Our robotics teaching laboratory runs a course on humanitarian demining. Students need a table-top wheeled robot that searches an indoor floor for buried-metal dummies (coins) and stops before its wheels reach one. It only searches; it never touches or clears a find. Groups carry it between rooms, program it, take it apart and repair it with hand tools. The workshop has ordinary bench machines and can send work out.

The robot must search a strip at least as wide as the ground its wheels need. It is cordless and must recharge from the laboratory's existing plug-in chargers. Floors are dry board, lino or short carpet. Anything dragged over them meets friction of up to 0.5. Students will block the wheels and push on them, so neither may cause damage, and blocked wheels must not take the detector off the floor. An instructor must be able to stop the drive at once by hand, and releasing the stop must not restart it.

| Need | Target or limit |
|---|---|
| Volume | 10 a year |
| Carrying case, inside | 300 x 180 x 140 mm |
| Mass | 650 g at most |
| Added sensor over the detector | 30 g |
| Speed | 0.2 m/s at least, at 6 V |
| Strip searched in one pass | 150 mm wide at least |
| Floor between detector's rear edge and wheels' front edge | 50 mm at least |
| Sideways push at a wheel's rim | 40 N |
| Wheels blocked, drives on | detector stays on the floor |
| Find | 20 mm coin on the floor |
| Supply | 6 V, 1.4 W on average, 1 h per charge |
| Charger plug | 5.5 x 2.1 mm barrel |
| Hand stop | cuts drive power without software |
| Parts and outside work | 900 euros a robot |

# The design

## What the search asks of the chassis

The detector has to lead the wheels, stay close to the floor and move sideways. The hardest drive case is that sideways sweep with the 30 g payload. The hardest structural case is a 40 N push at a wheel's rim.

## Two wheels and a sliding head

| Choice | Taken | Rejected, and why |
|---|---|---|
| Running gear | two driven wheels, head sliding on a plastic bowl | four driven wheels: two more gearmotors against the cost aim, and every wheel scrubs in a sweep |
| Sweep | turn the whole robot with its wheels | a swinging arm: a third motor and joint |
| Motors | side by side, passing each other | end to end: about 192 mm wide with the same gears, and the case takes 180 |
| Wheel | 1.5 mm disc with rubber pieces | 10 mm thick solid aluminium: 320 g each, 640 g of the 650 |

The head's centre is 164 mm ahead of the axles. Turning 20 degrees each way moves it 2 x 164 x sin 20° = 112 mm. The 45 mm coil makes that a strip of 157 mm. The coil's rear edge lies 140 mm ahead of the axles and the treads reach 62, so 78 mm of floor remains for stopping while the robot points straight ahead.

Full swing sets the boom's length, as one wheel then comes forward. Measured along the strip, the coil's rear edge lies at 164 x cos 20° - 23.5 = 131 mm and that wheel reaches 62 x cos 20° + 58 x sin 20° = 78, so 53 mm remains. With the head at 152 mm, a swing of 25 degrees would leave about 33 mm, and the smallest swing that still gives a 150 mm strip about 41.

## Wheels that lean

The wheels lean in by 17 degrees at the top. Their centres are 108 mm apart, but they touch the floor about 138 mm apart. Upright wheels at 108 mm would need 0.081 N m each to sweep, by the sum below. Upright wheels at 138 mm would sweep as well, but on a frame some 30 mm wider. The lean costs a slanted foot on each motor block and treads that run on their inner edges.

## Enough torque to sweep, too little to rear up

The bowl carries about a quarter of 552 g, plus the payload: 1.66 N. At friction 0.5 it drags with 0.83 N, 178 mm from the wheel that stands still. The driven wheel needs 0.83 x 178 / 138 = 1.07 N, or 0.066 N m at its 61.4 mm radius. The drive is rated at 0.07 N m.

The upper limit comes from blocked wheels. Their reaction lifts the head at 1.37 N x 0.164 m = 0.22 N m. An unlimited motor would stall at up to 6 V / 12 ohm = 0.5 A and give up to 0.26 N m, so one alone could lift it. Each bridge therefore trips at 0.183 A, for a peak of 0.08 N m a wheel and 0.16 to 0.17 together. A 3.3 mH choke per motor carries the current through the bridge's rest.

A bought 13 mm gearmotor with a 67:1 gearhead drives a 17-tooth pinion and a 39-tooth gear, 154:1 in all. At 40 rpm the robot does 0.26 m/s. The tooth force is 0.08 N m / 9.75 mm / cos 20° = 8.7 N, within the gearhead's 16 N radial rating.

## Keeping a student's push off the gearhead

A 40 N push at 61.5 mm radius is 2.46 N m. Even over the gearhead's full 24 mm length that makes 100 N on its bearings, so the wheel gets its own shaft. Two 684 bearings 14 mm apart take 176 N each, against a static rating of about 230 N. The shaft is 3.98 mm where it enters the hub: 2,460 / 6.2 mm³ = 400 MPa. At the set screw's flat it is at most 2,460 / 4.95 mm³ = 500 MPa. That rules out mild steel and calls for quenched and tempered bar, which yields at about 900 MPa.

The gear stage offsets each motor 7 mm lengthwise from its axle, one forward and one back. The 13 mm bodies then pass with just over 1 mm between them.

## One board as frame and wiring

The boom is a 1.6 mm glass-epoxy circuit board. It carries drives and head, and its tracks replace a loom; both savings serve the cost aim. Blocked drives put 160 N mm into its 44 mm neck, or 160 / 18.8 mm³ = 8.5 MPa. Two upright glass-epoxy cheeks tie the motor blocks together. The front one also carries the chokes and motor sockets.

## A head without moving metal near the coil

The coil sits in the bowl with its underside 13.5 mm above the floor. Bowl and former are nylon. The metal above the coil is fixed, so it gives a steady offset. A moving lead would not, so the lead is twisted and tied to a saddle.

Three boards stack above: a round one for power, with the cells, a round processor board and a small rectangular detector board. Six infrared pairs look out round the nose.

## Pieces at ten robots a year

| Piece | Material | Process, and what it asks |
|---|---|---|
| Boom, cheeks, boards | FR4 | routed, and etched where tracks run; flat outlines |
| Wheel disc | aluminium 6061-T6 | laser-cut; notches cost next to nothing |
| Tread | rubber EPDM | sawn from slit profile; constant section, no mould |
| Hub | aluminium 6061-T6 | turned, drilled |
| Motor block, gear case | aluminium 6061-T6 | milled; bearing seats open to the joint face |
| Output shaft | alloy steel 42CrMo4 | turned, flat milled, blackened |
| Output gear, pinion | acetal, brass C360 | turned, hobbed |
| Bowl, coil former | PA12 | powder-printed; lugs, key and saddle in one piece |

Gearmotors, bearings, connectors, switches, screws and the pack of five nickel-metal hydride cells are bought.

## Leads

A ten-way ribbon joins boom and front cheek, pin 1 to pin 1. Each motor's six-way lead passes a slot in the cheek and plugs into its face. The coil's lead plugs in under the boom and lets the bowl drop 30 mm before it is unplugged. The charging jack sits under the tail.

Other supplies share the jack's plug and could overheat the cells. A regulator behind the jack therefore holds the current to 15 mA, a twentieth of the cells' hourly rate, and the cells are to be ordered to bear that permanently. A full charge takes 1.4 x 300 mAh / 15 mA = 28 h. The regulator and its diode drop 2.9 V, so a charger must give 5 x 1.45 + 2.9 = 10.2 V.

The stop button's closed contact holds on the transistor that feeds the bridges, so a press or a broken wire cuts the drive. The processor puts the bridges to sleep, but students program it, so that alone can't keep the drive off after release. A relay on the boom does: it holds itself in through the stop's closed contact, and the transistor stays on only while it holds. A press drops it, and only a separate start button on the boom's neck pulls it in again. Its coil takes 0.14 W.

## Assembly and repair

The drives are built first, each on its block. The boom gets its soldered parts, then standoffs, power board, cells, processor board and detector board. The bowl follows from below. The drives drop onto the boom by two dowels each, then come the cheeks, plugs and wheel discs. Three screws release a disc and give access to the hub's set screw. The cells are held by tape that peels.

## Check against the brief

| Target | Verdict |
|---|---|
| 10 a year | met: no piece needs a mould |
| Case | met: 268 x 153 x 120 mm in 300 x 180 x 140 mm |
| 650 g | met on paper: the pieces add up to about 552 g, over my opening allowance of 490; to be weighed |
| 30 g payload | 0.066 of 0.07 N m, without the scrub of the wheel that stands still; torque and grip to be tested before release |
| 0.2 m/s at 6 V | met: 0.26 m/s; 0.2 m/s at the rated torque takes 2.5 V + 0.148 A x 15 ohm = 4.7 V at motor and choke; it slows as the cells run down |
| 150 mm strip | 157 mm by geometry, against 153 mm over the treads; sweep to be tested |
| 50 mm gap | met by geometry: 78 mm straight ahead, and 53 mm at a full swing of 20 degrees, measured along the strip; sweep to be tested. At 0.26 m/s, 53 mm leaves 0.2 s to sense a coin and stop, which is to be tested before release |
| 40 N push | shaft and bearings hold by the sums above; treads, disc, hub and boom joints to be tested |
| Blocked wheels | 0.16 to 0.17 against 0.22 N m, or 0.19 with the limit 10% high; current limit to be tested. Each gearhead then gives 0.039 of its 0.3 N m; the heat in each motor, 0.17² x 12 = 0.35 W, is to be tested over a long block |
| Coin | to be tested |
| 6 V, 1.4 W, 1 h | 1.8 Wh / 1.4 W = 1.3 h; average power, the relay's 0.14 W included, to be tested |
| Charger plug | met for the plug; the limiter behind the jack holds any supply to 15 mA, to be tested before release. Whether the laboratory's chargers give the 10.2 V it needs, and work at so small a current, is to be checked; if not, the circuit behind the jack must change |
| Hand stop | met by the circuit: a press cuts the drive and drops the relay, and the drive stays off after release until the start button is pressed, whatever the program does; to be tested before a class gets the robot |
| 900 euros | not costed: parts and outside work must be priced before release; served by the board-as-frame, sawn treads, printed bowl and only two motors |

Weak spots:

- The torque window is narrow at both ends. If the head lifts, the current limit must come down; if the sweep stalls, both wheels must drive it, in opposite directions, at 0.83 N x 164 / 138 x 0.0614 m = 0.061 N m each.
- The sweep needs a tread grip of about 0.53 (1.07 N on a wheel carrying 2.02 N). If the treads slip, they need a softer rubber.
- An empty pack needs 28 h on the charger, so it isn't ready the next morning. The laboratory has yet to say whether it can wait; if not, a faster circuit that ends the charge itself must replace the limiter.
- Lifted by its head, the robot droops about 8 mm at the axles, so it should be carried by the drives.
- There are no seals beyond the gear case and bearing shields, so it stays indoors.

design.py (build123d, millimetres) builds the pieces and their assembly, and ends with product, the parts list, where each made piece names the folder of its shop programs. Its other words: bodies: what moves as one, the first standing still; joins: how the copies of a body hold; joints: a tree, each at 0 in the pose drawn; couples: gears, screws, belts and cables; rolls: how it runs on the floor; cables: drawn only; order: each copy with the way it comes from, and how far; show: about six seconds of the product at work; along: threaded on before the wire is fixed; in_place: wound, tied or threaded where it sits; yearly: how many are made in a year; spec: the ratings, loads, sizes and flows of such a product; drives: what moves each axis; tools: tool points with their payload; tolerances: datums, sizes and fits that matter, by piece. Part 1 of 2:

FILE: design.py
"""Two-wheeled mine-search robot: cambered disc wheels, a glass-epoxy boom, and a sensor head that slides on a bowl."""
import math

from build123d import *


# Layout: the head lies toward -x, the left wheel toward -y
camber = 17
half_track, axle_z = 54, 60
head_x = -164  # with a swing of 20 degrees each way, keeps both the strip and the gap to the wheels
deck_z = 38.5
board_t = 1.6
pitch = 2.54
lead_in = 0.3

# Wheel; its sizes are measured along the axle, outward from the middle of the disc
disc_d, disc_t = 113, 1.5
tread_n, tread_l, tread_w, tread_h, tread_corner = 20, 15, 10, 12, 2.5
tread_r = 49.5
notch_r, notch_l, notch_wall = 54.5, 14.5, 1  # each tread sits on the floor of a notch, squeezed between its ends
slit_mouth, slit_pinch, slit_flare, slit_lip, bond_line = 2.3, 1.1, 0.8, 0.8, 0.1  # the lips still pinch with the profile 0.2 off
tread_phase = 15
right_wheel_turn = 12
flange_d, flange_t = 30, 4.5
spigot_d, spigot_h, spigot_play = 11.5, 4.5, 0.04
hub_nose_d = 5.6  # bears on the inner ring of the outer bearing
hub_circle, hub_angles = 19, (60, 180, 300)
disc_hole_d = 3.6  # the spigot centres the disc, so its screws have room
hub_relief_d, hub_thread_l = 2.8, 7  # way in for the set screw
wheel_gap = 2

# Gear case and motor block; their sizes are measured from the face where the two meet
case_t, case_step = 10.5, 7
case_nose_r, case_boss_r, case_shoulder_r = 13, 8, 5
case_top, case_top_w, case_corner = 28, 28, 3
case_screws, case_lobe_r = ((12.2, 10), (-12.2, -9)), 4  # either side of the axle
case_grip, case_bore_d = 3, 5.5
dowel_places, dowel_d, dowel_l, dowel_in = ((9, 16), (-11, 20.5)), 2, 6, 3.5
dowel_hole_depth, dowel_play = 4.5, 0.05  # the case's holes take up the stray of both pairs
gear_room_r, pinion_room_r, pinion_room_h = 11.2, 5.7, 9.2
head_relief_r, head_relief_h = 7, 0.6  # keeps the case off the heads of the motor screws
block_w, block_t, block_top, block_corner = 30, 9.5, 24, 2
block_knee, block_top_x = 11, 6
foot_toe, foot_y = 11, 36
foot_screws, foot_dowels, foot_dowel_hole_d = (-5.5, 3.5), (-10, 8), 2.1  # the dowels set each wheel square to the boom
top_hole_d, top_hole_depth, top_hole_at = 3, 4, (3.5, -6.8)
cheek_screws, cheek_screw_z = {1: 6, -1: 2.5}, -6  # height on each side
tap_depth, tap_drill_depth = 7, 8.5
joint_w = -disc_t / 2 - flange_t - wheel_gap - case_t

# Gearing, output shaft and 684 bearings
module, pinion_teeth, gear_teeth, backlash = 0.5, 17, 39, 0.04
gear_centres = module * (pinion_teeth + gear_teeth) / 2
motor_angle = 120  # puts the left motor ahead of the axle and the right one behind it, so that the two pass each other
gear_t, gear_z, gear_bore = 4, 0.75, 5
pinion_t, pinion_z, pinion_hub_d, pinion_hub_h = 4.5, 0.5, 7, 3.7
bearing_bore, bearing_d, bearing_t, inner_ring_d, shield_d = 4, 9, 4, 5.6, 6
seat_d, lip_d, lip_t = 9.02, 7.6, 1  # a slip seat for retaining compound: a press would pinch so thin a ring
inner_bearing_z, outer_bearing_z = lip_t - block_t, case_t - lip_t - bearing_t
bearing_float = 0.5  # the outer bearing locates the shaft, between shoulder and hub; the collar stands clear of the inner one
seat_press, shaft_play = 0.08, 0.02
collar_d, shaft_end, flat_w, flat_depth = 5.8, 19, 3, 0.5
collar_z, flat_z = inner_bearing_z + bearing_t + bearing_float, case_t + wheel_gap + flange_t / 2
hub_nose_h = wheel_gap + lip_t

# 13 mm gearmotor, 24 of gearhead, 21 of motor and 7 of encoder: 6 mm pilot, two M1.6 holes 10 apart, 3 mm shaft with a flat
motor_d, motor_l, gearhead_l, encoder_l = 13, 52, 24, 7
pilot_d, motor_holes, motor_shaft_d, motor_shaft_l = 6, 10, 3, 10.5
motor_shaft_in, motor_thread_l, can_step = 6, 3, 0.1
motor_wall, motor_play, pilot_play = 2, 0.3, 0.03

# Cheeks
cheek_w, cheek_top_w, cheek_h, cheek_knee = 69, 47, 42, 21.5
cheek_gap = 0.4  # above the boom, for the routed edge
motor_socket_at = (6, 31)
lead_slot, lead_slot_v = (22, 3.2), 37.5  # passes the motors' plugs
motor_socket, motor_plug, motor_floor, motor_pitch = (9.3, 3.2, 4.2), (7.9, 2.3, 4), 1.2, 1.25
transition, transition_v = (18, 5.6, 6), 10
screen_pad = (28.5, 7)
choke, choke_places = (12, 12, 10), ((18, 9.5), (18, 23))  # for the left and the right motor, far from the search coil

# Boom
nose_r, platform_w, platform_end = 42, 62, -129
boom_w, cross_w, cross_front, cross_end, boom_corner = 44, 77, -41, 19, 1
ear_w, ear_front = 85, -16  # carry the whole of each foot
post_x, post_l, post_head_h = -131.5, 25, 2
box_header, box_header_x = (8.9, 20.3, 8.9), -35.2
ribbon_plug, ribbon_plug_z, ribbon_key = (6.2, 17.4, 9.5), 2.4, (0.8, 3.8, 6)
key_slot_w, latch_window, latch_window_at = 4.2, (2.6, 1.6), (-1, 0, 5)
end_recess, header_corner = (4.4, 0.4), 0.6
main_switch, main_switch_at = (9.6, 4.2, 3.6), (-134, -20.2)
switch_step, switch_ear, slider, slider_x = 1.2, 0.8, (2.4, 1.8, 1), 1.3
stop_switch, stop_at = (9.8, 9.2, 22.5), (-130.5, 17)
stop_cap_d, stop_cap_h, stop_stem, stop_stroke = 6, 1.5, (3.2, 6), 2
start_body, start_cap, start_at = (6, 6, 3.5), (3.5, 3.5), (-112, 10)  # low, and well clear of the stop
latch_relay, latch_relay_at = (14, 9, 5), (-112, -10)
coil_socket_at, screen_end = (-153, 9), (-49, -9)
jack, jack_front, jack_axis_h = (14.4, 9, 11), 3.5, 6.5  # board jack for a 5.5 x 2.1 barrel plug, under the tail
jack_bore, jack_pin_d, jack_depth = 6.3, 2, 9.5
charge_limiter, charge_limiter_x = (2.8, 1.8, 1), 0
jack_tabs, tab_slot = ((-13.7, 0, 90), (-7.7, 0, 90), (-10.7, -4.7, 0)), (3, 1)  # plated slots: place from the mouth, and angle

# Bowl and search coil
bowl_r, bowl_w, bowl_wall, flat_wall, flat_lean = 42.5, 76, 3, 2.2, 3
rim_z = deck_z - board_t
rim_gap, rim_relief = 0.2, 2.2  # the lugs bear on the boom, and the rim dips under the switches' pins
lug_circle, lug_angles = 73, (45, 137, 223, 315)
lug_w, lug_inner_r, lug_corner, lug_pilot_d, lug_pilot_depth = 8, 32.5, 2, 1.7, 7.5
seat_boss_d, key_d, key_flat, key_h, key_play = 14, 8, 3, 1.6, 0.25  # centres, levels and clocks the coil former
seat_tap_depth, seat_drill_depth = 6.4, 7.6
former_d, former_bore, former_foot_d, former_h, former_web, former_gap = 50, 39, 46, 7.5, 2, 0.5
former_hub_d, former_hub_h, former_hole_d, former_screw_l = 12, 4, 3.6, 8
terminals, terminal_d, terminal_l, terminal_in, terminal_hole_d = ((-16, 2.5), (-16, -2.5)), 1, 8, 4, 1.3
terminal_boss_d, terminal_boss_h, wire_notch_w = 4.4, 5, 2
saddle, saddle_at, saddle_turn = (6, 4, 19), (-9, -8), -45  # carries the coil's lead high above the winding
saddle_bar, tie_window = 2.5, (3.2, 1.8)
tie_w, tie_t, tie_head = 2.5, 1, (3.2, 4.4, 4.4)
coil_wire_d, coil_twists, untwisted_l = 0.9, 5, (4.5, 2)  # its ends are untwisted at the pins and at the plug
coil_root_d, coil_d, coil_w, coil_z = 43, 47, 3.5, 2.5

# Stack; places are measured from the head's centre
stack_d = 55
spacer_h, pillar_h, pillar_flats = 5, 21, 3
spacer_thread_l, spacer_stud_l, pillar_thread_l, stack_screw_l = 4, 5, 6, 5
side_notch = (-4, 9, 22.5)
pillars = ((15.2, 14.2), (15.2, -14.2), (-17.2, 0))
base_z = deck_z + spacer_h
processor_z = base_z + board_t + pillar_h
headers = {"front": ((-21.6, 0), 1, 7), "side": ((-10.5, -19), 3, 2), "bus": ((21.6, 0), 2, 8)}
pin_d, socket_h, raised_z, raised_h = 0.64, 3, 8.6, 3.4
leg_in, overtravel, boom_socket_h = 0.4, 0.3, 4.2
solder_r, solder_h, funnel_r = 0.75, 0.3, 0.8
module_size, module_x, module_gap = (24.5, 30), -5.3, 3.4
module_rows = {"long": ((-6.35, 13.2), 8, 1), "short": ((-10.16, -13.2), 5, 1)}
module_z = processor_z + board_t + module_gap
key_way = 3  # this way of the short row has no pin and its socket is blanked, so the module fits one way only
extension_h = 4.2
mode_socket, sensor_socket = ((8.3, -20.3), 1, 3), ((9.2, 19.9), 2, 2)
serial, serial_wall, serial_at = (11, 5, 7.5), 1.2, (0.5, 20.5)
lamp, lamp_at = (5, 5, 7), (-25.7, 0)
cell_d, sleeve_t, pack_h, pack_at = 14.5, 0.15, 18, (-7.3, 0.6)
battery_socket, battery_plug, battery_at, battery_turn = (5.9, 4.5, 6), (4.7, 3.3, 6.5), (-13, 17), 30  # JST PH
ph_pitch, ph_floor = 2, 1.5
sensor_angles = [180 + side * angle for angle in (14, 35, 68) for side in (1, -1)]
lead_t, lead_run_z, lead_stub, lead_bend_r, solder_foot = 0.4, 3.7, 1, 0.7, (1.3, 0.85)
lens_r, lens_in = 0.9, 0.35
# Side-lookers on leads at 2.54 pitch, which interleave: body, radius of its holes, radius of its body, and whether it stands (1) or hangs (-1)
receiver = ((2.6, 5.4, 3.6), 25.9, 33, -1)
emitter = ((1.6, 4.8, 3.4), 24.9, 36.8, 1)

# Screws: thread pitch and clearance hole
thread_pitch = {1.6: 0.35, 2: 0.4, 2.5: 0.45, 3: 0.5}
clear = {1.6: 1.8, 2: 2.2, 2.5: 2.7, 3: 3.2}
frame_hole_d = 2.9  # the dowels locate the blocks, so the screws of feet and cheeks have room
countersink_d, countersunk_head_d, countersunk_head_h, motor_screw_l = 3.6, 3, 1, 4  # ISO 15065 for ISO 7046 M1.6: the highest head lies flush
hub_set_l, pinion_set_l = 6, 3
nut_flats, nut_h = 5.5, 2.4

on_floor = (Align.CENTER, Align.CENTER, Align.MIN)
hanging = (Align.CENTER, Align.CENTER, Align.MAX)
left_side = Location((0, -half_track, axle_z), (90 - camber, 0, 0))
sides = [left_side, Rot(0, 0, 180) * left_side]
drives = [side * Pos(0, 0, joint_w) for side in sides]
foot_plane = Plane(drives[0].inverse() * Location((0, -foot_y, deck_z), (180, 0, 0)))
cheek_holes = [(side * at.Y, at.Z - deck_z) for side, height in cheek_screws.items() for at in [(drives[0] * Pos(0, height, cheek_screw_z)).position]]
former_z = bowl_r - math.sqrt((bowl_r - bowl_wall - former_gap) ** 2 - (former_foot_d / 2) ** 2)
terminal_top = terminal_boss_h - terminal_in + terminal_l
saddle_top = Location((*saddle_at, saddle[2]), saddle_turn)
former_cone_h = bowl_r - math.sqrt((bowl_r - bowl_wall - former_gap) ** 2 - (former_d / 2) ** 2) - former_z


def polar(r, angle):
    return r * math.cos(math.radians(angle)), r * math.sin(math.radians(angle))


def both(x, y):
    return [(x, y), (-x, y)]


motor_at = polar(gear_centres, motor_angle)
motor_screws = [(motor_at[0] + x, motor_at[1] + y) for x, y in (polar(motor_holes / 2, motor_angle + turn) for turn in (90, -90))]


def tangent_points(corners):
    """Where the straight sides meet each round corner (x, y, r) of a convex outline, listed counter-clockwise."""
    sides_out = []
    for (x0, y0, r0), (x1, y1, r1) in zip(corners, corners[1:] + corners[:1]):
        sides_out.append(math.degrees(math.atan2(y1 - y0, x1 - x0) - math.acos((r0 - r1) / math.hypot(x1 - x0, y1 - y0))))
    arcs = []
    for k, (x, y, r) in enumerate(corners):
        start = sides_out[k - 1]
        sweep = (sides_out[k] - start) % 360
        arcs.append([(x + dx, y + dy) for dx, dy in (polar(r, start + sweep * part) for part in (0, 0.5, 1))])
    return arcs


def round_outline(corners):
    arcs = tangent_points(corners)
    with BuildSketch(mode=Mode.PRIVATE) as outline:
        with BuildLine():
            for arc, following in zip(arcs, arcs[1:] + arcs[:1]):
                ThreePointArc(*arc)
                Line(arc[2], following[0])
        make_face()
    return outline.sketch


def case_corners(nose_r):
    top_x, top_y = case_top_w / 2 - case_corner, case_top - case_corner
    (x, y), lobe = case_screws
    return [(0, 0, nose_r), (x, y, case_shoulder_r), (top_x, top_y, case_corner), (-top_x, top_y, case_corner), (-x, y, case_shoulder_r), (*lobe, case_lobe_r)]


def block_corners():
    """The blank's outline; its lowest edge goes when the foot is faced."""
    x, y, r = block_w / 2 - block_corner, block_top - block_corner, block_corner
    low = foot_plane.origin.Y - r
    return [(foot_toe - r, low, r), (x, 0, r), (x, block_knee, r), (block_top_x, y, r), (-x, y, r), (-x, low, r)]


def gear_outline(teeth):
    """Involute teeth, 20 degrees, the first on +x."""
    pitch_r = module * teeth / 2
    base_r, root_r, tip_r = pitch_r * math.cos(math.radians(20)), pitch_r - 1.25 * module, pitch_r + module

    def involute(r):
        angle = math.acos(min(base_r / r, 1))
        return math.tan(angle) - angle

    def half(r):
        return math.degrees((math.pi * module / 2 - backlash) / (2 * pitch_r) + involute(pitch_r) - involute(r))

    radii = (root_r, pitch_r, tip_r)
    with BuildSketch(mode=Mode.PRIVATE) as outline:
        with BuildLine():
            for middle in (360 * k / teeth for k in range(teeth)):
                rising = [polar(r, middle - half(r)) for r in radii]
                falling = [polar(r, middle + half(r)) for r in reversed(radii)]
                ThreePointArc(*rising)
                Line(rising[2], falling[0])
                ThreePointArc(*falling)
                Line(falling[2], polar(root_r, middle + 360 / teeth - half(root_r)))
        make_face()
    return outline.sketch


def section(*points):
    """Half the section of a round piece, as (radius, z)."""
    with BuildSketch(Plane.XZ, mode=Mode.PRIVATE) as half:
        Polygon(*points, align=None)
    return half.sketch


def blind_hole(d, depth, angle=118):
    return section((0, 0), (0, -depth - d / 2 / math.tan(math.radians(angle / 2))), (d / 2, -depth), (d / 2, 0))


def tapped_hole(d, depth, drilled):
    core = (d - thread_pitch[d]) / 2
    return section((0, 0), (0, -drilled - core * 0.6), (core, -drilled), (core, -depth), (d / 2, -depth), (d / 2, 0))


def turned(half_section):
    with BuildPart(mode=Mode.PRIVATE) as tool:
        revolve(half_section, Axis.Z)
    return tool.part


def rims(part, r, *levels):
    """The circular edges of that radius at those heights."""
    return [e for e in part.edges().filter_by(GeomType.CIRCLE) if abs(e.radius - r) < 1e-3 and any(abs(e.arc_center.Z - z) < 1e-3 for z in levels)]


# Wheel


def mirrored(*half):
    """An outline from its corners on the side of +x."""
    return [*half, *[(-x, y) for x, y in reversed(half)]]


def make_wheel_disc():
    """Its notches space the treads and take their drive; their mouths open at 45 degrees."""
    depth = disc_d / 2 - notch_r
    with BuildPart() as disc:
        with BuildSketch():
            Circle(disc_d / 2)
            with PolarLocations(notch_r, tread_n, tread_phase):
                Polygon(*mirrored((notch_l / 2, 0), (notch_l / 2, notch_wall), (notch_l / 2 + depth - notch_wall, depth)), rotation=-90, align=None, mode=Mode.SUBTRACT)
            Circle(spigot_d / 2, mode=Mode.SUBTRACT)
            with Locations([polar(hub_circle / 2, angle) for angle in hub_angles]):
                Circle(disc_hole_d / 2, mode=Mode.SUBTRACT)
        extrude(amount=disc_t)
    return disc.part


def make_tread():
    """A length of rubber edge profile, drawn free. Its slit faces -z: a flared mouth, two lips that pinch the disc, and behind them room for the glue."""
    room, lip_end = disc_t + 2 * bond_line, slit_flare + slit_lip
    with BuildPart() as tread:
        with BuildSketch(Plane.YZ):
            RectangleRounded(tread_w, tread_h, tread_corner, align=(Align.CENTER, Align.MIN))
            Polygon(*mirrored((slit_mouth / 2, 0), (slit_pinch / 2, slit_flare), (slit_pinch / 2, lip_end), (room / 2, lip_end + (room - slit_pinch) / 2),
                              (room / 2, notch_r - tread_r)), align=None, mode=Mode.SUBTRACT)
        extrude(amount=tread_l / 2, both=True)
    return tread.part


def make_hub():
    """z = 0 is the face that the disc lies on."""
    spigot_r, bottom = (spigot_d - spigot_play) / 2, -flange_t - hub_nose_h
    with BuildPart() as hub:
        Cylinder(flange_d / 2, flange_t, align=hanging)
        Cylinder(spigot_r, spigot_h, align=on_floor)
        Cylinder(hub_nose_d / 2, -bottom, align=hanging)
        Hole(bearing_bore / 2)
        chamfer(rims(hub, flange_d / 2, 0, -flange_t) + rims(hub, spigot_r, spigot_h) + rims(hub, bearing_bore / 2, bottom), lead_in)
        with Locations([polar(hub_circle / 2, angle) for angle in hub_angles]):
            Hole(3 / 2)
        with BuildSketch(Plane.YZ):
            with Locations((0, -flange_t / 2)):
                Circle(2.5 / 2)
        extrude(amount=flange_d / 2, mode=Mode.SUBTRACT)
        with Locations(Location((flange_d / 2, 0, -flange_t / 2), (0, 90, 0))):
            add(turned(blind_hole(hub_relief_d, flange_d / 2 - bearing_bore / 2 - hub_thread_l)), mode=Mode.SUBTRACT)
    return hub.part


# Drive


def make_gear_case():
    with BuildPart() as case:
        extrude(round_outline(case_corners(case_nose_r)), case_step)
        extrude(round_outline(case_corners(case_boss_r)), case_t)
        Cylinder(gear_room_r, outer_bearing_z, align=on_floor, mode=Mode.SUBTRACT)
        with Locations(motor_at):
            Cylinder(pinion_room_r, pinion_room_h, align=on_floor, mode=Mode.SUBTRACT)
            Cylinder(head_relief_r, head_relief_h, align=on_floor, mode=Mode.SUBTRACT)
        Cylinder(seat_d / 2, case_t - lip_t, align=on_floor, mode=Mode.SUBTRACT)
        Hole(lip_d / 2)
        chamfer(rims(case, seat_d / 2, outer_bearing_z), lead_in)
        with Locations(Plane.XY.offset(case_t)), Locations(*case_screws):
            CounterBoreHole(clear[2.5] / 2, case_bore_d / 2, case_t - case_grip)
        with Locations([Location((x, y, 0), (180, 0, 0)) for x, y in dowel_places]):
            add(turned(blind_hole(dowel_d + dowel_play, dowel_hole_depth)), mode=Mode.SUBTRACT)
        chamfer(rims(case, (dowel_d + dowel_play) / 2, 0), lead_in)
    return case.part


def make_motor_block():
    """Carries the gearmotor and the inner bearing; its slanted foot sets the camber."""
    with BuildPart() as block:
        extrude(round_outline(block_corners()), block_t, dir=(0, 0, -1))
        split(bisect_by=foot_plane, keep=Keep.BOTTOM)
        CounterBoreHole(lip_d / 2, seat_d / 2, -inner_bearing_z)
        with Locations(motor_at):
            Hole(pilot_d / 2)
        with Locations((*motor_at, -motor_wall)):
            Cylinder((motor_d + motor_play) / 2, block_t, align=hanging, mode=Mode.SUBTRACT)
        with Locations(motor_screws):
            CounterSinkHole(clear[1.6] / 2, countersink_d / 2, motor_wall, 90)
        with Locations(*case_screws):
            Hole(2.5 / 2)
        chamfer(rims(block, seat_d / 2, 0) + rims(block, pilot_d / 2, -motor_wall) + rims(block, (motor_d + motor_play) / 2, -block_t), lead_in)
        with Locations([Pos(*at) for at in dowel_places] + [foot_plane.location * Pos(x, 0) for x in foot_dowels]):
            add(turned(blind_hole(dowel_d, dowel_hole_depth)), mode=Mode.SUBTRACT)
            Cone(0, dowel_d / 2 + lead_in, dowel_d / 2 + lead_in, align=hanging, mode=Mode.SUBTRACT)
        mouths = [Location((side * block_w / 2, height, cheek_screw_z), (0, side * 90, 0)) for side, height in cheek_screws.items()]
        with Locations(mouths + [foot_plane.location * Pos(x, 0) for x in foot_screws]):
            add(turned(tapped_hole(2.5, tap_depth, tap_drill_depth)), mode=Mode.SUBTRACT)
        with Locations(Location((top_hole_at[0], block_top, top_hole_at[1]), (-90, 0, 0))):
            add(turned(blind_hole(top_hole_d, top_hole_depth)), mode=Mode.SUBTRACT)
    return block.part


def make_output_shaft():
    """Journals for two 684 bearings, a knurled seat for the gear, and a flat between two shoulders, which keep the hub's set screw"""
    journal_r, seat_r, end_r = bearing_bore / 2, (gear_bore + seat_press) / 2, (bearing_bore - shaft_play) / 2
    journal_end = outer_bearing_z + bearing_t
    with BuildPart() as shaft:
        revolve(section((0, inner_bearing_z), (journal_r, inner_bearing_z), (journal_r, collar_z), (collar_d / 2, collar_z), (collar_d / 2, gear_z), (seat_r, gear_z),
                        (seat_r, outer_bearing_z), (journal_r, outer_bearing_z), (journal_r, journal_end), (end_r, journal_end), (end_r, shaft_end), (0, shaft_end)), Axis.Z)
        chamfer(rims(shaft, journal_r, inner_bearing_z) + rims(shaft, end_r, shaft_end), lead_in)
        with Locations((journal_r - flat_depth, 0, flat_z)):
            Box(bearing_bore, bearing_bore, flat_w, align=(Align.MIN, Align.CENTER, Align.CENTER), mode=Mode.SUBTRACT)
    return shaft.part


def make_output_gear():
    with BuildPart() as gear:
        extrude(gear_outline(gear_teeth), gear_t)
        Hole(gear_bore / 2)
        chamfer(rims(gear, gear_bore / 2, 0), lead_in)
    return gear.part


def make_pinion():
    with BuildPart() as pinion:
        extrude(gear_outline(pinion_teeth), pinion_t)
        Cylinder(pinion_hub_d / 2, pinion_t + pinion_hub_h, align=on_floor)
        Hole(motor_shaft_d / 2)
        chamfer(rims(pinion, motor_shaft_d / 2, 0), lead_in)
        with BuildSketch(Plane.YZ):
            with Locations((0, pinion_t + pinion_hub_h / 2)):
                Circle(2 / 2)
        extrude(amount=pinion_hub_d, mode=Mode.SUBTRACT)
    return pinion.part


def make_gearmotor():
    with BuildPart() as motor:
        Cylinder(motor_d / 2, gearhead_l, align=hanging)
        Cylinder(motor_d / 2 - can_step, motor_l - encoder_l, align=hanging)
        Cylinder(motor_d / 2 - 2 * can_step, motor_l, align=hanging)
        Cylinder((pilot_d - pilot_play) / 2, motor_wall, align=on_floor)
        Hole(motor_shaft_d / 2 + shaft_play, motor_shaft_in)
        with Locations(both(motor_holes / 2, 0)):
            Hole(1.6 / 2, motor_thread_l)
    return motor.part


def make_gearmotor_shaft():
    with BuildPart() as shaft:
        with Locations((0, 0, -motor_shaft_in)):
            Cylinder((motor_shaft_d - shaft_play) / 2, motor_shaft_l + motor_shaft_in, align=on_floor)
        chamfer(shaft.edges().sort_by(Axis.Z)[-1], lead_in)
        with Locations((motor_shaft_d / 2 - flat_depth, 0, motor_wall + 1)):
            Box(motor_shaft_d, motor_shaft_d, motor_shaft_l, align=(Align.MIN, Align.CENTER, Align.MIN), mode=Mode.SUBTRACT)
    return shaft.part


def make_ring(outside, bore, height):
    with BuildPart() as ring:
        Cylinder(outside / 2, height, align=on_floor)
        Hole(bore / 2)
    return ring.part


def cheek_outline():
    with BuildSketch(mode=Mode.PRIVATE) as outline:
        Polygon(*mirrored((cheek_w / 2, cheek_gap), (cheek_w / 2, cheek_knee), (cheek_top_w / 2, cheek_h)), align=None)
        fillet(outline.vertices(), boom_corner)
        with Locations(cheek_holes):
            Circle(frame_hole_d / 2, mode=Mode.SUBTRACT)
    return outline.sketch


def make_drive_board():
    """The front cheek; it joins the ribbon, through a choke each, to the two motors, whose leads pass its slot."""
    with BuildPart() as board:
        extrude(cheek_outline(), board_t)
        with BuildSketch():
            with Locations((0, lead_slot_v)):
                SlotOverall(*lead_slot)
        extrude(amount=board_t, mode=Mode.SUBTRACT)
    return board.part


def make_rear_cheek():
    """Ties the backs of the two motor blocks"""
    with BuildPart() as cheek:
        extrude(cheek_outline(), board_t)
    return cheek.part


# Boom and head


def foot_places(along):
    return [(side * x, -side * foot_y) for side in (1, -1) for x in along]


def boom_holes():
    holes = [(head_x + x, y, clear[2.5]) for x, y in (polar(lug_circle / 2, angle) for angle in lug_angles)]
    holes += [(head_x + x, y, clear[2]) for x, y in pillars]
    holes += [(*at, frame_hole_d) for at in foot_places(foot_screws)] + [(*at, foot_dowel_hole_d) for at in foot_places(foot_dowels)]
    return holes + [(post_x, 0, clear[3])]


def make_boom():
    """Chassis and circuit board in one; its tracks run along the underside."""
    nose_x = head_x - math.sqrt(nose_r**2 - (platform_w / 2) ** 2)
    far = [(nose_x, platform_w / 2), (platform_end, platform_w / 2), (platform_end, boom_w / 2), (cross_front, boom_w / 2), (cross_front, cross_w / 2),
           (ear_front, cross_w / 2), (ear_front, ear_w / 2), (cross_end, ear_w / 2)]
    near = [(x, -y) for x, y in reversed(far)]
    with BuildPart() as boom:
        with BuildSketch() as outline:
            with BuildLine():
                Polyline(*far, *near)
                ThreePointArc(near[-1], (head_x - nose_r, 0), far[0])
            make_face()
            fillet(outline.vertices().filter_by_position(Axis.X, head_x, cross_end), boom_corner)
        extrude(amount=board_t)
        for x, y, d in boom_holes():
            with Locations((x, y)):
                Hole(d / 2)
        with BuildSketch():
            with Locations([Location((cross_end + x, y), angle) for x, y, angle in jack_tabs]):
                SlotOverall(*tab_slot)
        extrude(amount=board_t, mode=Mode.SUBTRACT)
    return boom.part


def bowl_form(radius, half_width, top):
    """A ball's cap with two flats; z = 0 is the boom's underside."""
    with BuildPart(mode=Mode.PRIVATE) as form:
        with Locations((0, 0, bowl_r - rim_z)):
            Sphere(radius)
        split(bisect_by=Plane.XY.offset(top), keep=Keep.BOTTOM)
        across, down = polar(1, flat_lean)
        for side in (1, -1):
            split(bisect_by=Plane((0, side * half_width, 0), z_dir=(0, side * across, -down)), keep=Keep.BOTTOM)
    return form.part


def bowl_lugs():
    with BuildPart(mode=Mode.PRIVATE) as lugs:
        with BuildSketch():
            with Locations([Rot(0, 0, angle) * Pos(lug_inner_r, 0) for angle in lug_angles]):
                RectangleRounded(bowl_r - lug_inner_r + lug_corner, lug_w, lug_corner, align=(Align.MIN, Align.CENTER))
        extrude(amount=-rim_z)
        with Locations((0, 0, bowl_r - rim_z)):
            Sphere(bowl_r - bowl_wall / 2, mode=Mode.INTERSECT)
    return lugs.part


def key_outline(play):
    with BuildSketch(mode=Mode.PRIVATE) as outline:
        Circle(key_d / 2 + play)
        with Locations((key_flat + play, 0)):
            Rectangle(key_d, key_d, align=(Align.MIN, Align.CENTER), mode=Mode.SUBTRACT)
    return outline.sketch


def make_bowl():
    """The skid, in one piece with its four lugs and the seat of the coil former."""
    seat_z = former_z - rim_z
    with BuildPart() as bowl:
        add(bowl_form(bowl_r, bowl_w / 2, -rim_gap))
        add(bowl_form(bowl_r - bowl_wall, bowl_w / 2 - flat_wall, 1), mode=Mode.SUBTRACT)
        Box(2 * bowl_r, boom_w, rim_relief, align=(Align.MIN, Align.CENTER, Align.MAX), mode=Mode.SUBTRACT)
        add(bowl_lugs())
        with Locations([polar(lug_circle / 2, angle) for angle in lug_angles]):
            add(turned(blind_hole(lug_pilot_d, lug_pilot_depth)), mode=Mode.SUBTRACT)
        with Locations((0, 0, seat_z)):
            Cylinder(seat_boss_d / 2, former_z - bowl_wall / 2, align=hanging)
        with BuildSketch(Plane.XY.offset(seat_z)):
            add(key_outline(0))
        extrude(amount=key_h)
        chamfer(bowl.edges().filter_by_position(Axis.Z, seat_z + key_h - 0.01, seat_z + key_h + 0.01).filter_by(lambda edge: abs(edge.center().Y) < key_d), lead_in)
        with Locations((0, 0, seat_z + key_h)):
            add(turned(blind_hole(3 - thread_pitch[3], seat_drill_depth)), mode=Mode.SUBTRACT)  # printed at the core size, and tapped M3
    return bowl.part


def make_coil_former():
    """A bobbin on a web; the winding's ends pass a notch to two solder pins, and the lead is tied down on a saddle"""
    with BuildPart() as former:
        revolve(section((0, 0), (former_foot_d / 2, 0), (former_d / 2, former_cone_h), (former_d / 2, former_h), (former_bore / 2, former_h),
                        (former_bore / 2, former_web), (0, former_web)), Axis.Z)
        with BuildSketch(Plane.XY.offset(coil_z)):
            Circle(former_d)
            Circle(coil_root_d / 2, mode=Mode.SUBTRACT)
        extrude(amount=coil_w, mode=Mode.SUBTRACT)
        with Locations((0, 0, terminal_boss_h)):
            Box(former_d, wire_notch_w, former_h, align=(Align.MAX, Align.CENTER, Align.MIN), mode=Mode.SUBTRACT)
        with Locations(*terminals):
            Cylinder(terminal_boss_d / 2, terminal_boss_h, align=on_floor)
        with Locations((0, 0, terminal_boss_h)), Locations(*terminals):
            Cylinder(terminal_hole_d / 2, terminal_in, align=hanging, mode=Mode.SUBTRACT)
        with Locations(saddle_top):
            Box(*saddle, align=hanging)
            with Locations((0, 0, -saddle_bar)):
                Box(tie_window[0], saddle[1], tie_window[1], align=hanging, mode=Mode.SUBTRACT)
        Cylinder(former_hub_d / 2, former_hub_h, align=on_floor)
        extrude(key_outline(key_play), key_h + key_play, mode=Mode.SUBTRACT)
        Hole(former_hole_d / 2)
    return former.part


def make_round_board():
    with BuildPart() as board:
        Cylinder(stack_d / 2, board_t, align=on_floor)
        with Locations(*pillars):
            Hole(clear[2] / 2)
    return board.part


def make_power_board():
    start, end, half_width = side_notch
    with BuildPart() as board:
        add(make_round_board())
        with BuildSketch():
            with Locations([((start + end) / 2, side * (half_width + stack_d / 2)) for side in (1, -1)]):
                RectangleRounded(end - start, stack_d, boom_corner)
        extrude(amount=board_t, mode=Mode.SUBTRACT)
    return board.part


def make_processor_board():
    return make_round_board()


def make_detector_board():
    with BuildPart() as board:
        with BuildSketch():
            with Locations((module_x, 0)):
                RectangleRounded(*module_size, boom_corner)
        extrude(amount=board_t)
    return board.part


# Bought electrical parts; their tails in the boards' holes are left out


def make_cell_pack():
    """Two cells nested in front of three, in a shrink sleeve; the origin lies between the two."""
    row_x, r = polar(cell_d, 30)[0], cell_d / 2 + sleeve_t
    with BuildPart() as pack:
        extrude(round_outline([(0, -cell_d / 2, r), (row_x, -cell_d, r), (row_x, cell_d, r), (0, cell_d / 2, r)]), pack_h, dir=(0, 0, 1))
        fillet(pack.edges().group_by(Axis.Z)[-1], boom_corner)
    return pack.part


def make_strip(columns, rows, height, blanked=None):
    """A pin socket at 2.54 pitch."""
    ways = [at for k, at in enumerate(pin_places((0, 0), columns, rows)) if k != blanked]
    with BuildPart() as strip:
        Box(columns * pitch, rows * pitch, height, align=on_floor)
        with Locations(ways):
            Box(pin_d, pin_d, height, align=on_floor, mode=Mode.SUBTRACT)
        with Locations((0, 0, height)), Locations(ways):
            Cone(0, funnel_r, funnel_r, align=hanging, mode=Mode.SUBTRACT)
    return strip.part


def make_pin(length):
    """Stands on its solder joint."""
    with BuildPart() as pin:
        Box(pin_d, pin_d, length, align=on_floor)
        Cone(solder_r, solder_r - solder_h * 0.95, solder_h, align=on_floor)
    return pin.part


def make_box_header():
    """DIN 41651, 10 ways. The key slot and the odd row lie at +x, and so contact 1 at -y."""
    with BuildPart() as header:
        Box(*box_header, align=on_floor)
        fillet(header.edges().filter_by(Axis.Z), header_corner)
        with Locations([(0, side * box_header[1] / 2) for side in (1, -1)]):
            Box(end_recess[0], 2 * end_recess[1], latch_window_at[2] - latch_window[1] / 2, align=on_floor, mode=Mode.SUBTRACT)
        with Locations((0, 0, ribbon_plug_z)):
            Box(*ribbon_plug, align=on_floor, mode=Mode.SUBTRACT)
            Box(box_header[0], key_slot_w, box_header[2], align=(Align.MIN, Align.CENTER, Align.MIN), mode=Mode.SUBTRACT)
        with Locations(latch_window_at):
            Box(latch_window[0], box_header[1], latch_window[1], mode=Mode.SUBTRACT)
    return header.part


def make_ribbon_plug():
    with BuildPart() as plug:
        Box(*ribbon_plug, align=on_floor)
        Box(ribbon_plug[0] / 2 + ribbon_key[0], *ribbon_key[1:], align=(Align.MIN, Align.CENTER, Align.MIN))
    return plug.part


def make_housing(size):
    with BuildPart() as housing:
        Box(*size, align=on_floor)
        chamfer(housing.edges().group_by(Axis.Z)[-1], lead_in)
    return housing.part


def make_motor_socket():
    """Six ways at 1.25; its mouth faces away from the board."""
    with BuildPart() as socket:
        Box(*motor_socket, align=on_floor)
        with Locations((0, 0, motor_floor)):
            add(make_motor_plug(), mode=Mode.SUBTRACT)
    return socket.part


def make_motor_plug():
    with BuildPart(mode=Mode.PRIVATE) as plug:
        Box(*motor_plug, align=on_floor)
        chamfer(plug.edges().filter_by(Axis.Z).group_by(Axis.Y)[-1], 0.6)
    return plug.part


def make_two_way_plug():
    with BuildPart(mode=Mode.PRIVATE) as plug:
        Box(*battery_plug, align=on_floor)
        chamfer(plug.edges().filter_by(Axis.Z).group_by(Axis.Y)[-1], 0.7)
    return plug.part


def make_two_way_socket():
    with BuildPart() as socket:
        Box(*battery_socket, align=on_floor)
        with Locations((0, 0, ph_floor)):
            add(make_two_way_plug(), mode=Mode.SUBTRACT)
    return socket.part


def make_main_switch():
    length, width, height = main_switch
    with BuildPart() as switch:
        Box(length, width, height - switch_step, align=on_floor)
        Box(length - 2 * switch_ear, width, height, align=on_floor)
        with Locations((slider_x, 0, height)):
            Box(*slider, align=on_floor)
    return switch.part


def make_stop_switch():
    with BuildPart() as switch:
        add(make_housing(stop_switch))
        with Locations((0, 0, stop_switch[2])):
            Hole(stop_stem[0] / 2, stop_stem[1])
    return switch.part


def make_stop_button():
    """Stem and cap, released; z = 0 is the top of the switch."""
    with BuildPart() as button:
        with Locations((0, 0, stop_stroke)):
            Cylinder(stop_stem[0] / 2, stop_stem[1], align=hanging)
            Cylinder(stop_cap_d / 2, stop_cap_h, align=on_floor)
        chamfer(button.edges().group_by(Axis.Z)[-1], lead_in)
    return button.part


def make_start_button():
    """Closes its contact only while it is held down."""
    with BuildPart() as button:
        Box(*start_body, align=on_floor)
        with Locations((0, 0, start_body[2])):
            Cylinder(start_cap[0] / 2, start_cap[1], align=on_floor)
        chamfer(button.edges().group_by(Axis.Z)[-1], lead_in)
    return button.part


def make_serial_socket():
    length, width, height = serial
    with BuildPart() as socket:
        Box(length, width, height, align=on_floor)
        with Locations((0, 0, height)):
            Box(length - 2 * serial_wall, width - 2 * serial_wall, height / 2, align=hanging, mode=Mode.SUBTRACT)
    return socket.part


def make_charge_socket():
    """Its mouth lies at x = 0 and faces +x."""
    length, width, height = jack
    with BuildPart() as socket:
        Box(jack_front, width, height, align=(Align.MAX, Align.CENTER, Align.MIN))
        with BuildSketch(Plane.YZ):
            Rectangle(width, jack_axis_h, align=(Align.CENTER, Align.MIN))
            with Locations((0, jack_axis_h)):
                Circle(width / 2 - lead_in)
        extrude(amount=-length)
        with BuildSketch(Plane.YZ):
            with Locations((0, jack_axis_h)):
                Circle(jack_bore / 2)
                Circle(jack_pin_d / 2, mode=Mode.SUBTRACT)
        extrude(amount=-jack_depth, mode=Mode.SUBTRACT)
    return socket.part


def make_sensor_head(sensor):
    """Its lens looks along +x, square to its leads."""
    size = sensor[0]
    with BuildPart() as head:
        Box(*size)
        chamfer(head.edges().filter_by(Axis.Z).group_by(Axis.X)[-1], 0.6)
        with Locations((size[0] / 2 - lens_in, 0)):
            Sphere(lens_r, rotation=(0, 0, 180))
    return head.part


def make_sensor_lead(sensor):
    """Rises from the board, runs outward along +x, and turns up or down into its head, which so stands upright."""
    _, root_r, head_r, sense = sensor
    with BuildPart() as lead:
        with BuildLine(Plane.XZ) as path:
            FilletPolyline((0, 0), (0, lead_run_z), (head_r - root_r, lead_run_z), (head_r - root_r, lead_run_z + sense * lead_stub), radius=lead_bend_r)
        with BuildSketch():
            Rectangle(lead_t, lead_t)
        sweep(path=path.line)
        with BuildSketch():
            SlotOverall(*solder_foot)
        extrude(amount=0.4, taper=20)
    return lead.part


# Standard parts


def make_pan_screw(d, length, point=0):
    head_d, head_h = {2: (4, 1.6), 2.2: (4.2, 1.8), 2.5: (5, 2.1), 3: (5.6, 2.4)}[d]
    with BuildPart() as screw:
        Cylinder(head_d / 2, head_h, align=on_floor)
        fillet(screw.edges().sort_by(Axis.Z)[-1], head_h / 2)
        tip_r, tip_l = (0.2, point) if point else (0.38 * d, 0.12 * d)
        revolve(section((0, 0), (0, -length), (tip_r, -length), (d / 2, tip_l - length), (d / 2, 0)), Axis.Z)
        with Locations((0, 0, head_h)), PolarLocations(0, 2, angular_range=180):
            Box(head_d * 0.5, d * 0.22, head_h * 0.55, align=hanging, mode=Mode.SUBTRACT)
    return screw.part


def make_slotted_screw():
    """ISO 1580 M3 x 6."""
    head_d, head_h, slot_w, slot_depth, length = 5.6, 1.8, 0.8, 0.8, 6
    with BuildPart() as screw:
        Cylinder(head_d / 2, head_h, align=on_floor)
        fillet(screw.edges().sort_by(Axis.Z)[-1], head_h / 2)
        Cylinder(3 / 2, length, align=hanging)
        chamfer(rims(screw, 3 / 2, -length), lead_in)
        with Locations((0, 0, head_h)):
            Box(slot_w, head_d, slot_depth, align=hanging, mode=Mode.SUBTRACT)
    return screw.part


def make_motor_screw():
    head_r, r = countersunk_head_d / 2, 1.6 / 2
    with BuildPart() as screw:
        revolve(section((0, 0), (0, -motor_screw_l), (r, -motor_screw_l), (r, -countersunk_head_h), (head_r, head_r - r - countersunk_head_h), (head_r, 0)), Axis.Z)
        chamfer(rims(screw, r, -motor_screw_l), 0.2)
        with PolarLocations(0, 2, angular_range=180):
            Box(1.6, 0.35, 0.6, align=hanging, mode=Mode.SUBTRACT)
    return screw.part


def make_standoff(height):
    with BuildPart(mode=Mode.PRIVATE) as standoff:
        with BuildSketch():
            RegularPolygon(pillar_flats / 2, 6, major_radius=False, rotation=30)
        extrude(amount=height)
    return standoff.part


def make_board_spacer():
    """Its stud locates the power board and takes the pillar."""
    with BuildPart() as spacer:
        add(make_standoff(spacer_h))
        Cylinder(2 / 2, spacer_h + spacer_stud_l, align=on_floor)
        chamfer(spacer.edges().sort_by(Axis.Z)[-1], lead_in)
        Cylinder(2 / 2, spacer_thread_l, align=on_floor, mode=Mode.SUBTRACT)
    return spacer.part


def make_board_pillar():
    with BuildPart() as pillar:
        add(make_standoff(pillar_h))
        with Locations((0, 0, 0), (0, 0, pillar_h - pillar_thread_l)):
            Cylinder(2 / 2, pillar_thread_l, align=on_floor, mode=Mode.SUBTRACT)
    return pillar.part


def make_terminal():
    with BuildPart() as terminal:
        Cylinder(terminal_d / 2, terminal_l, align=on_floor)
        chamfer(terminal.edges().filter_by(GeomType.CIRCLE), 0.2)
    return terminal.part


def make_lead_tie():
    """Drawn tight round the saddle's bar and the twisted pair, with its tail cut off; z = 0 is the top of the saddle."""
    half, r = saddle[1] / 2, 0.05
    bundle = [(half, -saddle_bar, r), (half, 0, r), (0, coil_wire_d, coil_wire_d + r), (-half, 0, r), (-half, -saddle_bar, r)]
    with BuildPart() as tie:
        with BuildSketch(Plane.YZ):
            add(round_outline([(y, z, r + tie_t) for y, z, r in bundle]))
            add(round_outline(bundle), mode=Mode.SUBTRACT)
        extrude(amount=tie_w / 2, both=True)
        with Locations((0, half + r, -saddle_bar / 2)):
            Box(tie_head[1], tie_head[0], tie_head[2], align=(Align.CENTER, Align.MIN, Align.CENTER))
    return tie.part


def make_set_screw(d, length):
    with BuildPart() as screw:
        Cylinder(d / 2, length, align=hanging)
        chamfer(screw.edges().sort_by(Axis.Z)[0], 0.12 * d)
        with BuildSketch():
            RegularPolygon(d * 0.24, 6, major_radius=False)
        extrude(amount=-0.39 * length, mode=Mode.SUBTRACT)
    return screw.part


def make_dowel():
    with BuildPart() as dowel:
        Cylinder(dowel_d / 2, dowel_l, align=on_floor)
        chamfer(dowel.edges().filter_by(GeomType.CIRCLE), 0.2)
    return dowel.part


def make_post():
    """A fully threaded bolt that stands up through the platform."""
    with BuildPart() as post:
        with BuildSketch():
            RegularPolygon(nut_flats / 2, 6, major_radius=False)
        extrude(amount=post_head_h)
        Cylinder(3 / 2, post_l, align=hanging)
        chamfer(rims(post, 3 / 2, -post_l), lead_in)
    return post.part


def make_post_nut():
    with BuildPart() as nut:
        with BuildSketch():
            RegularPolygon(nut_flats / 2, 6, major_radius=False)
        extrude(amount=nut_h)
        Hole(3 / 2)
    return nut.part


def pin_places(at, columns, rows):
    return [(at[0] + (column - (columns - 1) / 2) * pitch, at[1] + (row - (rows - 1) / 2) * pitch) for row in range(rows) for column in range(columns)]


def sensor_holes(sensor, angle):
    """The two holes of one emitter or receiver on the power board, +x outward; left and right mirror each other."""
    shift = math.copysign(pitch / 4, 180 - angle) * sensor[3]
    return [Rot(0, 0, angle) * Pos(sensor[1], shift + side * pitch / 2) for side in (1, -1)]


def sensor_head(sensor, angle):
    size, root_r, head_r, sense = sensor
    return power_top * sensor_holes(sensor, angle)[0] * Pos(head_r - root_r, -pitch / 2, lead_run_z + sense * (lead_stub + size[2] / 2))

flip, along_x = Rot(180, 0, 0), Rot(0, 90, 0)
wheels = [sides[0], sides[1] * Rot(0, 0, right_wheel_turn)]
hubs = [wheel * Pos(0, 0, -disc_t / 2) for wheel in wheels]
shafts = [wheel * Pos(0, 0, joint_w) for wheel in wheels]
motors = [drive * Pos(*motor_at, -motor_wall) for drive in drives]
mesh_turn = Rot(0, 0, motor_angle)
pinions = [drive * Pos(*motor_at, pinion_z) * mesh_turn for drive in drives]
bearings = [drive * Pos(0, 0, z) for drive in drives for z in (inner_bearing_z, outer_bearing_z)]
front_cheek = Plane((-block_w / 2, 0, deck_z), (0, -1, 0), (-1, 0, 0)).location
cheeks = [front_cheek, Rot(0, 0, 180) * front_cheek]
cheek_face = front_cheek * Pos(0, 0, board_t)
bowl_rim = Pos(head_x, 0, rim_z)
lugs = [bowl_rim * Rot(0, 0, angle) * Pos(lug_circle / 2, 0) for angle in lug_angles]
former_seat = Pos(head_x, 0, former_z)
deck, power_top, processor_top, module_top = (Pos(head_x, 0, z) for z in (deck_z, base_z + board_t, processor_z + board_t, module_z + board_t))
stack_places = [at for header in headers.values() for at in pin_places(*header)]
keyed_places = [at for k, at in enumerate(pin_places(*module_rows["short"])) if k != key_way]
motor_sockets = [cheek_face * Pos(-x, y) for x, y in both(*motor_socket_at)]  # each on the side where its motor ends
motor_plugs = [socket * Pos(0, 0, motor_floor) for socket in motor_sockets]
two_way_sockets = [power_top * Pos(*battery_at) * Rot(0, 0, battery_turn), Pos(*coil_socket_at, rim_z) * flip]

if __name__ == "__main__":
    wheel_disc, tread, hub = make_wheel_disc(), make_tread(), make_hub()
    gear_case, motor_block, output_shaft, output_gear, pinion = make_gear_case(), make_motor_block(), make_output_shaft(), make_output_gear(), make_pinion()
    gearmotor, gearmotor_shaft = make_gearmotor(), make_gearmotor_shaft()
    outer_ring, inner_ring = make_ring(bearing_d, shield_d, bearing_t), make_ring(inner_ring_d, bearing_bore, bearing_t)
    hub_screw, case_bolt, frame_screw = make_slotted_screw(), make_pan_screw(2.5, 8), make_pan_screw(2.5, 6)
    motor_screw, bowl_screw = make_motor_screw(), make_pan_screw(2.2, 8, 1.76)
    hub_set_screw, pinion_set_screw, dowel = make_set_screw(2.5, hub_set_l), make_set_screw(2, pinion_set_l), make_dowel()
    stack_screw, spacer, pillar, terminal = make_pan_screw(2, stack_screw_l), make_board_spacer(), make_board_pillar(), make_terminal()
    socket_leg, stack_pin = make_pin(raised_z + leg_in), make_pin(pillar_h - raised_z - leg_in - overtravel)
    bus_tail, module_pin = make_pin(spacer_h - leg_in - overtravel), make_pin(module_gap - leg_in - overtravel)
    socket_6, plug_6, socket_2, plug_2 = make_motor_socket(), make_motor_plug(), make_two_way_socket(), make_two_way_plug()
    motor_choke = make_housing(choke)
    receiver_head, emitter_head = make_sensor_head(receiver), make_sensor_head(emitter)
    receiver_lead, emitter_lead = make_sensor_lead(receiver), make_sensor_lead(emitter)
    raised = {name: power_top * Pos(*at, raised_z) * make_strip(columns, rows, raised_h) for name, (at, columns, rows) in headers.items()}
    sockets = {name: processor_top * Pos(*at) * make_strip(columns, rows, socket_h) for name, (at, columns, rows) in headers.items()}
    module_sockets = {name: processor_top * Pos(*at) * make_strip(columns, rows, module_gap, key_way if name == "short" else None)
                      for name, (at, columns, rows) in module_rows.items()}
    assembly = Compound(children=[
        Pos(0, 0, rim_z) * make_boom(),  # Boom-1
        *[place * wheel_disc for place in hubs],  # Wheel disc
        *[wheel * Rot(0, 0, tread_phase + 360 * k / tread_n) * Plane((tread_r, 0, 0), (0, 1, 0), (1, 0, 0)).location * tread for wheel in wheels for k in range(tread_n)],  # Tread
        *[place * hub for place in hubs],  # Hub
        *[place * Pos(*polar(hub_circle / 2, angle), disc_t) * hub_screw for place in hubs for angle in hub_angles],  # Hub screw
        *[place * Pos(bearing_bore / 2 - flat_depth + hub_set_l, 0, -flange_t / 2) * along_x * hub_set_screw for place in hubs],  # Hub set screw
        *[drive * motor_block for drive in drives],  # Motor block
        *[drive * gear_case for drive in drives],  # Gear case
        *[place * output_shaft for place in shafts],  # Output shaft
        *[drive * Pos(0, 0, gear_z) * mesh_turn * output_gear for drive in drives],  # Output gear
        *[place * outer_ring for place in bearings],  # Bearing outer ring
        *[place * inner_ring for place in bearings],  # Bearing inner ring
        *[place * Rot(0, 0, motor_angle - 90) * gearmotor for place in motors],  # Gearmotor
        *[place * mesh_turn * gearmotor_shaft for place in motors],  # Gearmotor shaft
        *[place * pinion for place in pinions],  # Pinion
        *[place * Pos(motor_shaft_d / 2 - flat_depth + pinion_set_l, 0, pinion_t + pinion_hub_h / 2) * along_x * pinion_set_screw for place in pinions],  # Pinion set screw
        *[drive * Pos(x, y) * motor_screw for drive in drives for x, y in motor_screws],  # Motor screw
        *[drive * Pos(x, y, -dowel_in) * dowel for drive in drives for x, y in dowel_places],  # Dowel
        *[Pos(x, y, deck_z + dowel_in - dowel_l) * dowel for x, y in foot_places(foot_dowels)],  # Foot dowel
        *[drive * Pos(x, y, case_grip) * case_bolt for drive in drives for x, y in case_screws],  # Case screw
        *[Pos(x, y, rim_z) * flip * frame_screw for x, y in foot_places(foot_screws)],  # Foot screw
        cheeks[0] * make_drive_board(),  # Drive board-1
        cheeks[1] * make_rear_cheek(),  # Rear cheek-1
        *[cheek * Pos(x, y, board_t) * frame_screw for cheek in cheeks for x, y in cheek_holes],  # Cheek screw
        *[place * socket_6 for place in motor_sockets],  # Motor socket
        *[place * plug_6 for place in motor_plugs],  # Motor plug
        *[cheek_face * Pos(*at) * motor_choke for at in choke_places],  # Motor choke
        cheek_face * Pos(0, transition_v) * make_housing(transition),  # Ribbon transition-1
        Pos(box_header_x, 0, deck_z) * make_box_header(),  # Box header-1
        Pos(box_header_x, 0, deck_z + ribbon_plug_z) * make_ribbon_plug(),  # Ribbon plug-1
        Pos(*main_switch_at, deck_z) * make_main_switch(),  # Main switch-1
        Pos(*stop_at, deck_z) * make_stop_switch(),  # Stop switch-1
        Pos(*stop_at, deck_z + stop_switch[2]) * make_stop_button(),  # Stop button-1
        Pos(*start_at, deck_z) * make_start_button(),  # Start button-1
        Pos(*latch_relay_at, deck_z) * make_housing(latch_relay),  # Latch relay-1
        Pos(cross_end, 0, rim_z) * flip * make_charge_socket(),  # Charge socket-1
        Pos(charge_limiter_x, 0, rim_z) * flip * make_housing(charge_limiter),  # Charge limiter-1
        Pos(post_x, 0, rim_z) * flip * make_post(),  # Post-1
        Pos(post_x, 0, deck_z) * make_post_nut(),  # Post nut-1
        bowl_rim * make_bowl(),  # Bowl-1
        *[place * Pos(0, 0, board_t) * bowl_screw for place in lugs],  # Bowl screw
        former_seat * make_coil_former(),  # Coil former-1
        *[former_seat * Pos(*at, terminal_boss_h - terminal_in) * terminal for at in terminals],  # Coil terminal
        former_seat * Pos(0, 0, former_hub_h) * make_pan_screw(3, former_screw_l),  # Former screw-1
        former_seat * Pos(0, 0, coil_z) * make_ring(coil_d, coil_root_d, coil_w),  # Search coil-1
        former_seat * saddle_top * make_lead_tie(),  # Lead tie-1
        deck * Pos(*headers["bus"][0]) * make_strip(*headers["bus"][1:], boom_socket_h),  # Boom socket-1
        *[deck * Pos(*at) * spacer for at in pillars],  # Board spacer
        Pos(head_x, 0, base_z) * make_power_board(),  # Power board-1
        *[power_top * Pos(*at) * pillar for at in pillars],  # Board pillar
        *[bowl_rim * Pos(*at) * flip * stack_screw for at in pillars],  # Lower stack screw
        power_top * Pos(*pack_at) * make_cell_pack(),  # Battery pack-1
        *[place * socket_2 for place in two_way_sockets],  # Two-way socket
        *[place * Pos(0, 0, ph_floor) * plug_2 for place in two_way_sockets],  # Two-way plug
        power_top * Pos(*lamp_at) * make_housing(lamp),  # Drive lamp-1
        *[sensor_head(receiver, angle) * receiver_head for angle in sensor_angles],  # Infrared receiver
        *[power_top * hole * receiver_lead for angle in sensor_angles for hole in sensor_holes(receiver, angle)],  # Receiver lead
        *[sensor_head(emitter, angle) * emitter_head for angle in sensor_angles],  # Infrared emitter
        *[power_top * hole * emitter_lead for angle in sensor_angles for hole in sensor_holes(emitter, angle)],  # Emitter lead
        *[power_top * Pos(*at) * socket_leg for at in stack_places],  # Socket leg
        *[Pos(head_x + x, y, base_z) * flip * bus_tail for x, y in pin_places(*headers["bus"])],  # Bus tail
        raised["front"],  # Front raised socket-1
        raised["side"],  # Side raised socket-1
        raised["bus"],  # Bus raised socket-1
        *[Pos(head_x + x, y, processor_z) * flip * stack_pin for x, y in stack_places],  # Stack pin
        Pos(head_x, 0, processor_z) * make_processor_board(),  # Processor board-1
        *[processor_top * Pos(*at) * stack_screw for at in pillars],  # Upper stack screw
        sockets["front"],  # Front socket-1
        sockets["side"],  # Side socket-1
        sockets["bus"],  # Bus socket-1
        processor_top * Pos(*mode_socket[0]) * make_strip(*mode_socket[1:], socket_h),  # Mode socket-1
        processor_top * Pos(*serial_at) * make_serial_socket(),  # Serial socket-1
        processor_top * Pos(*sensor_socket[0]) * make_strip(*sensor_socket[1:], socket_h),  # Sensor socket-1
        module_sockets["long"],  # Long module socket-1
        module_sockets["short"],  # Short module socket-1
        Pos(head_x, 0, module_z) * make_detector_board(),  # Detector board-1
        module_top * Pos(*module_rows["long"][0]) * make_strip(*module_rows["long"][1:], extension_h),  # Extension socket-1
        *[Pos(head_x + x, y, module_z) * flip * module_pin for x, y in pin_places(*module_rows["long"])],  # Extension tail
        *[Pos(head_x + x, y, module_z) * flip * module_pin for x, y in keyed_places],  # Module pin
    ])


def copies(name, *numbers):
    return [f"{name}-{n}" for n in numbers]


def group(name, size, index):
    """The copies of a piece that belong to one of several like sets, counted from 1."""
    return copies(name, *range((index - 1) * size + 1, index * size + 1))


def way(place, direction=(0, 0, 1)):
    return tuple((place * Pos(*direction)).position - place.position)


def spot(place, *at):
    return tuple((place * Pos(*at)).position)


def put(names, direction, travel):
    return {"put": [names] if isinstance(names, str) else names, "from": direction, "travel": travel}


def cable(d, colour, *points):
    return {"d": d, "finish": f"{colour} plastic", "through": [["frame", list(at), list(direction)] for at, direction in points]}


up, down, forward, back = (0, 0, 1), (0, 0, -1), (-1, 0, 0), (1, 0, 0)
side_names = {1: "left", 2: "right"}
socket_legs, stack_pins = (group(name, len(stack_places), 1) for name in ("Socket leg", "Stack pin"))
bus_tails = group("Bus tail", len(pin_places(*headers["bus"])), 1)
raised_sockets = [f"{name.title()} raised socket-1" for name in headers]
socket_of_leg = [socket for socket, header in zip(raised_sockets, headers.values()) for _ in pin_places(*header)]
module_plugs = {"Long module socket-1": group("Extension tail", module_rows["long"][1], 1), "Short module socket-1": group("Module pin", len(keyed_places), 1)}
module_pins = [pin for pins in module_plugs.values() for pin in pins]
processor_sockets = ["Front socket-1", "Side socket-1", "Bus socket-1", "Mode socket-1", "Sensor socket-1", "Serial socket-1", *module_plugs]
sensor_n = len(sensor_angles)
sensor_leads = group("Receiver lead", 2 * sensor_n, 1) + group("Emitter lead", 2 * sensor_n, 1)
soldered = {
    "Boom-1": ["Box header-1", "Main switch-1", "Stop switch-1", "Start button-1", "Latch relay-1", "Boom socket-1",
               "Two-way socket-2", "Charge socket-1", "Charge limiter-1"],  # the last three from below
    "Drive board-1": ["Motor socket-1", "Motor socket-2", "Motor choke-1", "Motor choke-2", "Ribbon transition-1"],
    "Power board-1": ["Two-way socket-1", "Drive lamp-1", *socket_legs, *bus_tails, *sensor_leads],
    "Processor board-1": [*processor_sockets, *stack_pins],
    "Detector board-1": ["Extension socket-1", *module_pins],
}


def drive_joins(n):
    block, case, shaft = f"Motor block-{n}", f"Gear case-{n}", f"Output shaft-{n}"
    return [
        # Rubber-toughened cyanoacrylate (Loctite 480), laid in the slit behind the lips, on rubber degreased and primed for EPDM (Loctite SF 770).
        # Lips and notch hold each tread while it cures, and keep it on if the bond should fail.
        *[[tread, f"Wheel disc-{n}", "glue"] for tread in group("Tread", tread_n, n)],
        *[[ring, seat, "glue"] for ring, seat in zip(group("Bearing outer ring", 2, n), (block, case))],
        *[[ring, shaft, "press"] for ring in group("Bearing inner ring", 2, n)],  # a push fit on h6 journals
        *[[dowel, block, "press"] for dowel in group("Dowel", 2, n) + group("Foot dowel", 2, n)],  # m6 in H7, a light drive fit with retaining compound
        [f"Output gear-{n}", shaft, "press"],
    ]


def drive_steps(n):
    side, out, inward = side_names[n], way(drives[n - 1]), way(drives[n - 1], down)
    inner_bearing, outer_bearing = zip(group("Bearing outer ring", 2, n), group("Bearing inner ring", 2, n))
    return [
        {"group": f"{side} shaft", "steps": [{"put": [f"Output shaft-{n}"]}, put(f"Output gear-{n}", out, 22)]},
        {"group": f"{side} case", "steps": [{"put": [f"Gear case-{n}"]}, put(list(outer_bearing), inward, 14)]},
        {"group": f"{side} drive", "steps": [
            {"put": [f"Motor block-{n}"]},
            put(list(inner_bearing), out, 12),
            put(group("Dowel", 2, n), out, 8),
            put(group("Foot dowel", 2, n), down, 8),
            put([f"Gearmotor-{n}", f"Gearmotor shaft-{n}"], inward, 22),
            put(group("Motor screw", 2, n), out, 10),
            put(f"Pinion-{n}", out, 12),
            put(f"Pinion set screw-{n}", way(pinions[n - 1], back), 4),
            put(f"@{side} shaft", out, 20),
            put(f"@{side} case", out, 22),
            put(group("Case screw", 2, n), out, 18),
            put(f"Hub-{n}", out, 14),
            put(f"Hub set screw-{n}", way(hubs[n - 1], back), 16)]},
        {"group": f"{side} rim", "steps": [
            {"put": [f"Wheel disc-{n}"]},
            *[put(tread, way(wheels[n - 1], (*polar(1, tread_phase + 360 * k / tread_n), 0)), 10) for k, tread in enumerate(group("Tread", tread_n, n))]]},
    ]


def ribbon_wire(k, colour):
    """One of the ten ways of the flat ribbon, which runs straight from pin 1 to pin 1 with its brown edge at -y"""
    y, plug_z, entry_x = (k - 4.5) * pitch / 2, deck_z + box_header[2] + 1.3, -block_w / 2 - board_t - 4
    return cable(1.2, colour, ((box_header_x - ribbon_plug[0] / 2, y, plug_z), forward), ((-42.5, y, 52.9), up), ((-32, y, 60.7), back),
                 ((entry_x, y, deck_z + transition_v + transition[1] / 2), down))


def motor_wire(n, k, colour):
    """From the plug forward, up round a half turn and back through the slot, then down to the encoder."""
    side = 1 if n == 1 else -1
    x, y, z = spot(motor_plugs[n - 1], side * (2.5 - k) * motor_pitch, 0, motor_plug[2])
    slot_z = deck_z + lead_slot_v
    landing = spot(motors[n - 1], 0, motor_d / 2 - 2 * can_step, encoder_l - motor_l - k - 1)
    return cable(0.8, colour, ((x, y, z), forward), ((x - (slot_z - z) / 2, y, (slot_z + z) / 2), up), ((x, y, slot_z), back), ((-block_w / 2 + 1, y, slot_z), back),
                 ((landing[0], (y + landing[1]) / 2 + side, slot_z - 7), (0, side * 0.5, -1)), (landing, down))
